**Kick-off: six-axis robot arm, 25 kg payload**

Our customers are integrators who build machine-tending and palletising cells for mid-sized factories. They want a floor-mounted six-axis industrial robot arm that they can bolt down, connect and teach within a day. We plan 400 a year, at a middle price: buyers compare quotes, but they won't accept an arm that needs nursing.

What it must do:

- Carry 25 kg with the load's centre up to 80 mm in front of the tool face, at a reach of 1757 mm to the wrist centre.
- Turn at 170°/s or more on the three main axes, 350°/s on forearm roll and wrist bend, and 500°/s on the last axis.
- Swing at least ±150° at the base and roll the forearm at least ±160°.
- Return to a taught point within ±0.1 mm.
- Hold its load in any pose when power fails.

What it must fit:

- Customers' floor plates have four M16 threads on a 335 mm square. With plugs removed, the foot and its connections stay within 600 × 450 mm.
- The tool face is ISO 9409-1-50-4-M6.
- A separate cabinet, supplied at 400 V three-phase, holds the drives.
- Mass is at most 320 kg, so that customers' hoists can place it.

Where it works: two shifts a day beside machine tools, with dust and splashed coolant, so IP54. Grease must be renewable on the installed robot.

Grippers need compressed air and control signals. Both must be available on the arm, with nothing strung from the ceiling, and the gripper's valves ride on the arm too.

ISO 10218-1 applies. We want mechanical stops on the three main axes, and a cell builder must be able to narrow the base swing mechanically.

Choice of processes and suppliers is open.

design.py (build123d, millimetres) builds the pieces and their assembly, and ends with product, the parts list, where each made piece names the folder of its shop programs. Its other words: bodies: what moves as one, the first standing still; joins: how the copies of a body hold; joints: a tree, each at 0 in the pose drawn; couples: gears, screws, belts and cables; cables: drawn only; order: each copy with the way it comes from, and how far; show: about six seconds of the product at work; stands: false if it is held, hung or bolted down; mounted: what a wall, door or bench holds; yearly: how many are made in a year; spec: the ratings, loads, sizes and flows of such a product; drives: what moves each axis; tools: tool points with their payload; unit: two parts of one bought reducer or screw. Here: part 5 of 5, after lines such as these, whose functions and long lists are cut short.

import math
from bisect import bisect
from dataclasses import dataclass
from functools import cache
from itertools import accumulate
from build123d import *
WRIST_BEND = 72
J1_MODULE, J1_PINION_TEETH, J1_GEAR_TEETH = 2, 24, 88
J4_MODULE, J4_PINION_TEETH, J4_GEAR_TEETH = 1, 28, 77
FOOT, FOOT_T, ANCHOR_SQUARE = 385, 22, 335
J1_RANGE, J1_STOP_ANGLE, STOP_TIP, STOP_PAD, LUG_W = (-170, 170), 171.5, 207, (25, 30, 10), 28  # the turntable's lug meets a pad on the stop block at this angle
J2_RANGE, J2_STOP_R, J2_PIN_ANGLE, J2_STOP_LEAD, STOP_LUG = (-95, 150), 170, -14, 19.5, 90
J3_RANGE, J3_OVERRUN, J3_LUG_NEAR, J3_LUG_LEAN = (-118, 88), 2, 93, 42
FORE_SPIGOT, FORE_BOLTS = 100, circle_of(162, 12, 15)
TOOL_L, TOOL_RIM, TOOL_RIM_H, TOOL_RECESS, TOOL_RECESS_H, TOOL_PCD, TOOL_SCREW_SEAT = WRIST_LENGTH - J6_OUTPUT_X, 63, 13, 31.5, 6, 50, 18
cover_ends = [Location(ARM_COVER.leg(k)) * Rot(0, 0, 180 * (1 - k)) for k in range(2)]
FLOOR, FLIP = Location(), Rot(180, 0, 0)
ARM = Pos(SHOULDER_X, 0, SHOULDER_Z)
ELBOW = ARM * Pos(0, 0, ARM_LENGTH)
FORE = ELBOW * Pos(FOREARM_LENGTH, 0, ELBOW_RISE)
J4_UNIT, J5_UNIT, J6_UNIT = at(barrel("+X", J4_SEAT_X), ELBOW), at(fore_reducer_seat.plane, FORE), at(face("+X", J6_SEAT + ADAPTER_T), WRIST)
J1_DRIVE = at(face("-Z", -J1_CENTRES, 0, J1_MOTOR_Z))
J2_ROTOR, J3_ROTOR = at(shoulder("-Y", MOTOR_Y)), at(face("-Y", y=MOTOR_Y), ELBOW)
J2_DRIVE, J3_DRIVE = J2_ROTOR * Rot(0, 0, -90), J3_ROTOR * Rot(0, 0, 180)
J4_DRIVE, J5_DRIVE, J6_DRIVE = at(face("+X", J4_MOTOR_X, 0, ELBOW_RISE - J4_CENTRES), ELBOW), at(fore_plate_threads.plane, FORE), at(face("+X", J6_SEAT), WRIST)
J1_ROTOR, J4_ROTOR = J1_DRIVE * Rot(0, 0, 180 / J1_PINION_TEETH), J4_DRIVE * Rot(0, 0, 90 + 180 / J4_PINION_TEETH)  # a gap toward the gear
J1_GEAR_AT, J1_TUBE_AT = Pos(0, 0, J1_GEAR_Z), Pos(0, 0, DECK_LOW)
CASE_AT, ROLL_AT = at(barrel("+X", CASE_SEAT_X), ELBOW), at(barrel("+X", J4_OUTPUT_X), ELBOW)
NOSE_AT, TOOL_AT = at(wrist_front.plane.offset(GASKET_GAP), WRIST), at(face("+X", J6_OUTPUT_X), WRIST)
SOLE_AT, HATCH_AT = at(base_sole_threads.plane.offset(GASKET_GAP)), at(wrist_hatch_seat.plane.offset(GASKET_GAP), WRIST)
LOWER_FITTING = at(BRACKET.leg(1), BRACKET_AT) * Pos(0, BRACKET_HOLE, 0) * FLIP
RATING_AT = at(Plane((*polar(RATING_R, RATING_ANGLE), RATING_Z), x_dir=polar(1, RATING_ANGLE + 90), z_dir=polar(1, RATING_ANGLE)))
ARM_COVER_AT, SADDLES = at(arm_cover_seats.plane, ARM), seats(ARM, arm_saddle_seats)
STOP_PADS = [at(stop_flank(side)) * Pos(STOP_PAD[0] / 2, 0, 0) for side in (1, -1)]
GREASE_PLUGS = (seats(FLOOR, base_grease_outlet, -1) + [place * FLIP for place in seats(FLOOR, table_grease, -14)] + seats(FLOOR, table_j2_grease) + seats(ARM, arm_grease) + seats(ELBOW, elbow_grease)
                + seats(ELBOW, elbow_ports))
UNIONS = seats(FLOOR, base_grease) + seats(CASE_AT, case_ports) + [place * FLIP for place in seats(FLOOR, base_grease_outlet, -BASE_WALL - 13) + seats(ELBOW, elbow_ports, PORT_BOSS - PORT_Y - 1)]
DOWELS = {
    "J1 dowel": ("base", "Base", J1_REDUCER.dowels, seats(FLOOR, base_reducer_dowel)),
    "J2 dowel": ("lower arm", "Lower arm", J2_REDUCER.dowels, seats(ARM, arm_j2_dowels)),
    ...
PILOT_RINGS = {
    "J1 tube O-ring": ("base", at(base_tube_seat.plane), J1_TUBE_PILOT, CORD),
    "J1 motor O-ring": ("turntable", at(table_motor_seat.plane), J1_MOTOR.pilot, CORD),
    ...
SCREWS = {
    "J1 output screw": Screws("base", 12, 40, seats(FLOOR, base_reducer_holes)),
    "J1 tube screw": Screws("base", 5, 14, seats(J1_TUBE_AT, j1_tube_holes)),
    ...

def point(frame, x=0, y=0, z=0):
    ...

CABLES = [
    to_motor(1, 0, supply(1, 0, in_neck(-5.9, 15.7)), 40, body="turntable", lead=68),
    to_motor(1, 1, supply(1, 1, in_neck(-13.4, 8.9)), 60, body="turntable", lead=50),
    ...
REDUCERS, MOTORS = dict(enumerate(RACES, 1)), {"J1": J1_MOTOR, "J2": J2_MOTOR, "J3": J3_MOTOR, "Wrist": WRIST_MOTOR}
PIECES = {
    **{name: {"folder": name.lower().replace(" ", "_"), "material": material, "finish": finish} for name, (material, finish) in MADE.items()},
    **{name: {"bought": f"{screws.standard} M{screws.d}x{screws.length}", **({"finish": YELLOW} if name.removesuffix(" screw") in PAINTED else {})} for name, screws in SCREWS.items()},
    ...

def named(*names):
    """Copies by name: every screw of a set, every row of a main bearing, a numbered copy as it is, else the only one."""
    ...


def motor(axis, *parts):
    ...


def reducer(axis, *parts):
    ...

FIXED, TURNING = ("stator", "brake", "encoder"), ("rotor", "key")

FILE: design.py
BODIES = {
    "base": ["Base", "Stop block", "Stop pad", *reducer(1, "output")],
    "turntable": ["Turntable", "Rating plate", *reducer(1, "case"), *reducer(2, "case"), *motor(1, *FIXED), *motor(2, *FIXED), "J1 tube seal", "J2 input seal", "Conduit bracket", "Lower conduit fitting", "Conduit locknut-1",
                  "Conduit seal", "J1 cable seal", "Grease plug-2", "Grease plug-3"],
    "lower arm": ["Lower arm", "Arm cover", "Conduit saddle", "J2 output washer", "J3 output washer", *reducer(2, "output"), *reducer(3, "output"), "Stop pin", "Stop sleeve", "J3 stop sleeve", "Edge trim", "Grease plug-4", "Grease plug-5"],
    "elbow": ["Elbow housing", *reducer(3, "case"), *reducer(4, "case"), *motor(3, *FIXED), *motor(4, *FIXED), "J3 input seal", "J4 tube seal", "J4 gear case", "Gear case O-ring", "Cable gland", "Rear gasket", "Elbow rear cover", "Junction gasket", "Junction cover",
              "Upper conduit fitting", "Conduit locknut-2", "User socket", "User plug", "Air fitting-2", "Valve plate", "Valve island", "Entry frame", "Connector block", "Elbow clip",
              *(f"Grease plug-{k}" for k in (6, 7, 8)), *(f"Grease union-{k}" for k in (2, 3, 5, 6))],
    "forearm": ["Forearm", *reducer(4, "output"), *reducer(5, "case"), *motor(5, *FIXED), "Transition flange", "J4 cable tube", "Motor plate", "Belt", "Trunnion", "Trunnion bearing inner ring",
                "Forearm gasket-1", "Forearm gasket-2", "Forearm cover-1", "Forearm cover-2", "J4 tube liner", "Trunnion liner", "Forearm clip"],
    "wrist": ["Wrist housing", *reducer(5, "output"), *reducer(6, "case"), *motor(6, *FIXED), "Trunnion bearing outer ring", "Trunnion bearing balls", "Trunnion bearing seal", "Trunnion seal", "J6 adapter", "Nose gasket", "Wrist nose", "Nose seal",
              "Wrist clip", "Hatch gasket", "Wrist hatch"],
    "flange": ["Tool flange", *reducer(6, "output")],
    "J1 input": [*reducer(1, "input"), "J1 gear"], "J1 rotor": [*motor(1, *TURNING), "J1 pinion", "J1 pinion washer"],
    "J2 rotor": [*motor(2, *TURNING), *reducer(2, "input"), "J2 seal washer"], "J3 rotor": [*motor(3, *TURNING), *reducer(3, "input"), "J3 seal washer"],
    "J4 input": [*reducer(4, "input"), "J4 gear"], "J4 rotor": [*motor(4, *TURNING), "J4 pinion", "J4 pinion washer"],
    "J5 input": [*reducer(5, "input"), "Wrist key-4", "Pulley-2"], "J5 rotor": [*motor(5, *TURNING), "Pulley-1"],
    "J6 rotor": [*motor(6, *TURNING), *reducer(6, "input")],
}

X, Y, Z, TOOL_WAY = Vector(1, 0, 0), Vector(0, 1, 0), Vector(0, 0, 1), Plane(TOOL_AT).z_dir


def hinge(name, on, moves, place, axis, travel=None):
    return {"name": name, "type": "hinge", "on": on, "moves": moves, "at": list(place.position), "axis": list(axis), **({"range": travel} if travel else {})}


def put(way, travel, *names):
    return {"put": named(*names), "from": list(way), "travel": travel}


def first(*names):
    return {"put": named(*names)}


def group(name, *steps):
    return {"group": name, "steps": list(steps)}


def driven(*names):
    """Screws go in along their axis, one set a step."""
    return [put(Plane(SCREWS[name].places[0]).z_dir, SCREWS[name].length + 25, name) for name in names]


def earthed(k, way):
    return [put(way, 20, f"Earth washer-{k}"), put(way, 30, f"Earth screw-{k}")]


def keyed(axis, rotor):
    return [first(*motor(axis)), put(Plane(rotor).x_dir, 20, *motor(axis, "key"))]


def each(name, places, travel, *copies):
    """Numbered copies that go in along their own axes."""
    return [put(Plane(places[k - 1]).z_dir, travel, f"{name}-{k}") for k in copies]


LOWER_WAY, HATCH_WAY = Plane(LOWER_FITTING).z_dir, Plane(HATCH_AT).z_dir
# The harness is threaded and plugged in before the covers, hatch, sole plate and panel go on; cables have no step
# The base hangs from its eyebolts on a turning stand while the screws under its deck go in
ORDER = [
    group("J1 reducer", first(*reducer(1)), put(Z, 30, "J1 gear"), *driven("J1 gear screw")),
    group("J1 motor", *keyed(1, J1_ROTOR), put(-Z, 50, "J1 pinion"), put(-Z, 20, "J1 pinion washer"), *driven("J1 pinion screw")),
    group("J1 tube", first("J1 cable tube"), put(Z, 160, "J1 tube O-ring"), put(-Z, 160, "J1 tube liner")),
    group("J2 motor", *keyed(2, J2_ROTOR)),
    group("turntable", first("Turntable"), put(-Z, 80, "J1 tube seal"), put(-Z, 80, "@J1 reducer"), *driven("J1 case screw"), put(Plane(RATING_AT).z_dir, 20, "Rating plate")),
    group("harness clamp", first("Harness clip"), put(-X, 30, "Harness insert")),
    group("panel", first("Connector panel"), put(-X, 30, "Power socket", "Signal socket", "Air fitting-1"), *driven("Socket screw"), put(-X, 60, "Battery holder"), *driven("Battery screw"),
          put(X, 20, "Standoff", "Earth terminal-1", "Harness bracket"), *earthed(1, X), *driven("Harness bracket screw"), put(X, 20, "Encoder board"), *driven("Board screw"),
          put(Z, 30, "@harness clamp"), *driven("Harness clip screw")),
    group("lower arm", first("Lower arm"), put(Y, 30, "J2 dowel", "J3 dowel", "Stop sleeve", "J3 stop sleeve"), put(Y, 80, "Stop pin")),
    group("J1 stop", first("Stop block"), *each("Stop pad", STOP_PADS, 20, 1, 2)),
    group("arm cover", first("Arm cover"), *(put(Plane(ARM_COVER_AT * end).y_dir, 80, f"Edge trim-{k}") for k, end in enumerate(cover_ends, 1))),
    group("J3 motor", *keyed(3, J3_ROTOR)),
    group("J4 motor", *keyed(4, J4_ROTOR), put(X, 40, "J4 pinion"), put(X, 20, "J4 pinion washer"), *driven("J4 pinion screw")),
    group("J4 reducer", first(*reducer(4)), put(-X, 20, "J4 gear"), *driven("J4 gear screw")),
    group("J4 drive", first("J4 gear case"), put(X, 70, "J4 tube seal"), put(X, 20, "J4 pilot O-ring"), put(X, 70, "@J4 reducer"), *driven("J4 reducer screw"),
          put(-X, 20, "J4 motor O-ring"), put(-X, 50, "@J4 motor"), *driven("J4 motor screw"), *each("Grease union", UNIONS, 20, 2, 3), put(X, 20, "Gear case O-ring")),
    group("roll flange", first("Transition flange"), put(-X, 20, "J4 dowel"), put(X, 20, "Forearm dowel"), put(X, 120, "J4 cable tube"), put(X, 130, "J4 tube liner")),
    group("elbow", first("Elbow housing"), put(Y, 60, "J3 input seal"), put(-Y, 100, *reducer(3)), *driven("J3 case screw"), put(Y, 100, "@J3 motor"), put(Y, 220, "J3 motor screw"), put(-Y, 30, "J3 seal washer"), *driven("J3 input screw"),
          put(Y, 50, "Cable gland", "Grease plug-6", "Grease plug-7", "Grease plug-8"), *({"put": [f"Grease union-{k}"], "path": [list(-25 * Y), list(-200 * X)]} for k in (5, 6)),
          put(X, 240, "@J4 drive"), *driven("J4 case screw"), put(X, 120, "@roll flange"), *driven("J4 output screw"), put(-X, 70, "Connector block"), *driven("Connector block screw")),
    group("junction", first("Junction cover"), put(-Y, 30, "Upper conduit fitting"), put(Y, 20, "Conduit locknut-2"), put(Y, 20, "Entry frame"), *driven("Entry frame screw")),
    group("wrist", first("Wrist housing"), put(-Y, 30, "Trunnion bearing outer ring", "Trunnion bearing inner ring", "Trunnion bearing balls", "Trunnion bearing seal"), put(-Y, 20, "Trunnion seal"), put(Y, 20, "J5 dowel")),
    group("trunnion", first("Trunnion"), put(-Y, 50, "Trunnion liner")),
    group("tool flange", first("Tool flange"), put(-TOOL_WAY, 20, "J6 dowel")),
    group("J5 reducer", first(*reducer(5)), put(X, 60, "Wrist key-4"), put(Y, 30, "Pulley-2"), *driven("Reducer pulley screw")),
    group("J5 motor", *keyed(5, J5_DRIVE), put(Y, 40, "Motor plate"), *driven("J5 motor screw"), put(Y, 30, "Pulley-1"), *driven("Motor pulley screw")),
    group("J6 motor", *keyed(6, J6_DRIVE), put(TOOL_WAY, 40, "J6 motor O-ring"), put(TOOL_WAY, 40, "J6 adapter"), *driven("J6 motor screw")),
    group("nose", first("Wrist nose"), put(TOOL_WAY, 20, "Nose seal")),
    group("forearm", first("Forearm"), put(X, 170, "@wrist"), put(Y, 30, "J5 pilot O-ring"), put(Y, 50, "@J5 reducer"), *driven("J5 reducer screw"), {"put": named("J5 output screw"), "path": [list(-32 * Y), list(135 * TOOL_WAY)]},
          put(-Y, 30, "Trunnion O-ring"), put(-Y, 50, "@trunnion"), *driven("Trunnion screw"), put(TOOL_WAY, 170, "@J6 motor"), put(TOOL_WAY, 40, *reducer(6)), *driven("J6 reducer screw", "J6 input screw"),
          put(TOOL_WAY, 30, "Nose gasket"), put(TOOL_WAY, 30, "@nose"), *driven("Nose screw"), put(TOOL_WAY, 30, "@tool flange"), *driven("Tool flange screw"), put(Y, 150, "@J5 motor"),
          {"put": named("Belt"), "in_place": "wound"},  # the endless belt is slipped over the pulleys while the motor's plate is loose
          *driven("Motor plate screw"), put(-Y, 30, "Forearm clip"), put(HATCH_WAY, 40, "Wrist clip"), *driven("Forearm clip screw", "Wrist clip screw"),
          put(HATCH_WAY, 20, "Hatch gasket"), put(HATCH_WAY, 20, "Wrist hatch"), *driven("Hatch screw"), put(-X, 20, "Forearm O-ring")),
    first("Base"), put(-Z, 20, "Earth terminal-2", "Grease union-1"), *earthed(2, -Z), {"put": ["Grease union-4"], "path": [list(60 * Plane(UNIONS[3]).z_dir), list(-90 * Z)]},
    *each("Grease plug", GREASE_PLUGS, 20, 1), put(Z, 50, "@J1 stop"), *driven("Stop block screw"), put(Z, 30, "J1 dowel"), put(Z, 120, "@turntable"), *driven("J1 output screw"),
    put(-Z, 270, "@J1 tube"), *driven("J1 tube screw"), put(Z, 40, "J1 cable seal"),
    put(Z, 30, "Grease plug-2"), put(Z, 30, "J1 motor O-ring"), put(Z, 230, "@J1 motor"), *driven("J1 motor screw"),
    put(-Y, 30, "Conduit bracket"), *driven("Bracket screw"), put(LOWER_WAY, 30, "Lower conduit fitting"), {"put": ["Conduit locknut-1"], "path": [list(-12 * LOWER_WAY), [-110, -30, 330]]},
    {"put": ["Conduit seal-1"], "path": [list(-24 * LOWER_WAY), [-110, -30, 330]]},
    put(Y, 60, "J2 input seal", "Grease plug-3"), put(-Y, 110, *reducer(2)), *driven("J2 case screw"), put(Y, 90, "@J2 motor"), *driven("J2 motor screw"), put(-Y, 30, "J2 seal washer"), *driven("J2 input screw"),
    put(-Y, 60, "@lower arm"), put(-Y, 80, "J2 output washer"), *driven("J2 output screw"),
    put(Y, 60, "@elbow"), put(-Y, 40, "J3 output washer"), *driven("J3 output screw"), put(-Y, 40, "Grease plug-4", "Grease plug-5"), put(X, 40, "@forearm"),
    *({"put": [screw], "path": [[35, 0, 0], [0, *spot]]} for screw, spot in zip(named("Forearm screw"), FORE_BOLTS)),
    put(-Y, 160, "Elbow clip"), put(-Y, 160, "Elbow clip screw"),
    put(-Y, 70, "Conduit saddle"), *driven("Saddle screw"), put(-Y, 50, "@arm cover"), *driven("Arm cover screw"),
    put(Z, 40, "User socket", "Air fitting-2"), *driven("User socket screw"), put(Z, 30, "User plug", "Valve plate"), put(Z, 30, "Valve island"), *driven("Valve screw"),
    put(-Y, 20, "Junction gasket", "Forearm gasket-1"), put(-Y, 40, "@junction"), put(-Y, 30, "Forearm cover-1"), *driven("Junction screw", "Near cover screw"),
    put(Y, 30, "Forearm gasket-2"), put(Y, 30, "Forearm cover-2"), *driven("Far cover screw"),
    put(-X, 20, "Panel gasket", "Rear gasket"), put(-X, 130, "@panel"), put(-X, 20, "Elbow rear cover"), *driven("Panel screw", "Rear cover screw"),
    put(-Z, 20, "Sole gasket"), put(-Z, 20, "Sole plate"), *driven("Sole screw"), put(-X, 70, "Battery"), put(-X, 20, "Battery cap"),
]
# rated and peak torque at the joint, N m, and degrees a second
RATINGS = {1: (1020, 2450, 197), 2: (1225, 3060, 190), 3: (580, 1030, 210), 4: (70, 190, 410), 5: (63, 137, 410), 6: (33, 73, 600)}

product = {
    "name": "Six-axis industrial robot arm, 25 kg",
    "yearly": 400,
    "pieces": PIECES,
    "bodies": {body: named(*names, *(name for name, screws in SCREWS.items() if screws.body == body), *(name for name, (carrier, *_) in (PILOT_RINGS | DOWELS).items() if carrier == body)) for body, names in BODIES.items()},
    "joins": [[copy, *named(b), how] for a, b, how in [
        ("J1 tube seal", "Turntable", "press"), ("J2 input seal", "Turntable", "press"), ("J3 input seal", "Elbow housing", "press"), ("J4 tube seal", "J4 gear case", "press"),
        ("Trunnion seal", "Wrist housing", "press"), ("Nose seal", "Wrist nose", "press"), ("Trunnion bearing outer ring", "Wrist housing", "press"), ("Trunnion bearing inner ring", "Trunnion", "glue"),
        ("J1 cable seal", "Turntable", "press"), ("Conduit seal", "Lower conduit fitting", "press"), ("J4 cable tube", "Transition flange", "glue"), ("Rating plate", "Turntable", "glue"),
        ("J1 tube liner", "J1 cable tube", "press"), ("J4 tube liner", "J4 cable tube", "press"), ("Trunnion liner", "Trunnion", "press"),
        ("Stop pin", "Lower arm", "press"), ("Stop pad", "Stop block", "glue"), ("Harness insert", "Harness clip", "clamp"), ("Edge trim", "Arm cover", "glue"), *((name, link, "press") for name, (_, link, *_) in DOWELS.items())] for copy in named(a)],
    "joints": [
        hinge("J1", "base", "turntable", FLOOR, Z, list(J1_RANGE)),
        hinge("J2", "turntable", "lower arm", ARM, Y, list(J2_RANGE)),
        hinge("J3", "lower arm", "elbow", ELBOW, Y, list(J3_RANGE)),
        hinge("J4", "elbow", "forearm", ROLL_AT, X, [-180, 180]),
        hinge("J5", "forearm", "wrist", FORE, Y, [-120 - WRIST_BEND, 120 - WRIST_BEND]),
        hinge("J6", "wrist", "flange", TOOL_AT, TOOL_WAY, [-360, 360]),
        hinge("J1 input", "turntable", "J1 input", J1_GEAR_AT, Z), hinge("J1 rotor", "turntable", "J1 rotor", J1_DRIVE, Z),
        hinge("J2 rotor", "turntable", "J2 rotor", J2_DRIVE, Y), hinge("J3 rotor", "elbow", "J3 rotor", J3_DRIVE, Y),
        hinge("J4 input", "elbow", "J4 input", J4_UNIT, X), hinge("J4 rotor", "elbow", "J4 rotor", J4_DRIVE, X),
        hinge("J5 input", "forearm", "J5 input", J5_UNIT, Y), hinge("J5 rotor", "forearm", "J5 rotor", J5_DRIVE, Y),
        hinge("J6 rotor", "wrist", "J6 rotor", J6_DRIVE, TOOL_WAY),
    ],
    "couples": [
        *({"follows": f"J{axis} {'input' if axis in (1, 4, 5) else 'rotor'}", "drive": f"J{axis}", "ratio": unit.ratio if axis in (2, 4) else -unit.ratio, "between": named(f"J{axis} reducer input", f"J{axis} reducer output"), "unit": True}
          for axis, unit in REDUCERS.items()),
        {"follows": "J1 rotor", "drive": "J1 input", "ratio": -J1_GEAR_TEETH / J1_PINION_TEETH, "between": named("J1 pinion", "J1 gear")},
        {"follows": "J4 rotor", "drive": "J4 input", "ratio": -J4_GEAR_TEETH / J4_PINION_TEETH, "between": named("J4 pinion", "J4 gear")},
        {"follows": "J5 rotor", "drive": "J5 input", "between": ["Pulley-1", "Pulley-2"], "belt": "Belt-1"},
    ],
    "drives": [{"joint": f"J{axis}", "by": motor(axis, "stator", "rotor"), "rated": rated, "peak": peak, "speed": speed, "brake": True} for axis, (rated, peak, speed) in RATINGS.items()],
    "tools": [{"on": "Tool flange-1", "at": list(point(TOOL_AT, z=TOOL_L)), "payload_kg": 25}],
    "cables": CABLES,
    "order": ORDER,
    "show": [{"move": {"J1": -70, "J2": 20, "J3": 5, "J5": -7, "J6": -90}, "seconds": 1.1}, {"move": {"J2": 48, "J3": 8, "J5": -38}, "seconds": 0.7}, {"move": {"J2": 5, "J3": -15, "J5": 28}, "seconds": 0.8},
             {"move": {"J1": 110, "J2": 25, "J3": -30, "J4": 90, "J5": -30, "J6": 280}, "seconds": 1.5}, {"move": {"J2": 42, "J3": -35, "J5": -60}, "seconds": 0.6},
             {"move": {"J1": 0, "J2": 0, "J3": 0, "J4": 0, "J5": 0, "J6": 0}, "seconds": 1.3}],
    "stands": False,
    "mounted": named("Base"),
    "spec": {"grams": 265000, "volts": 400, "ip": 54, "mates": [["Tool flange-1", "PCD 50"], ["Base-1", f"holes {ANCHOR_SQUARE}"]]},
}
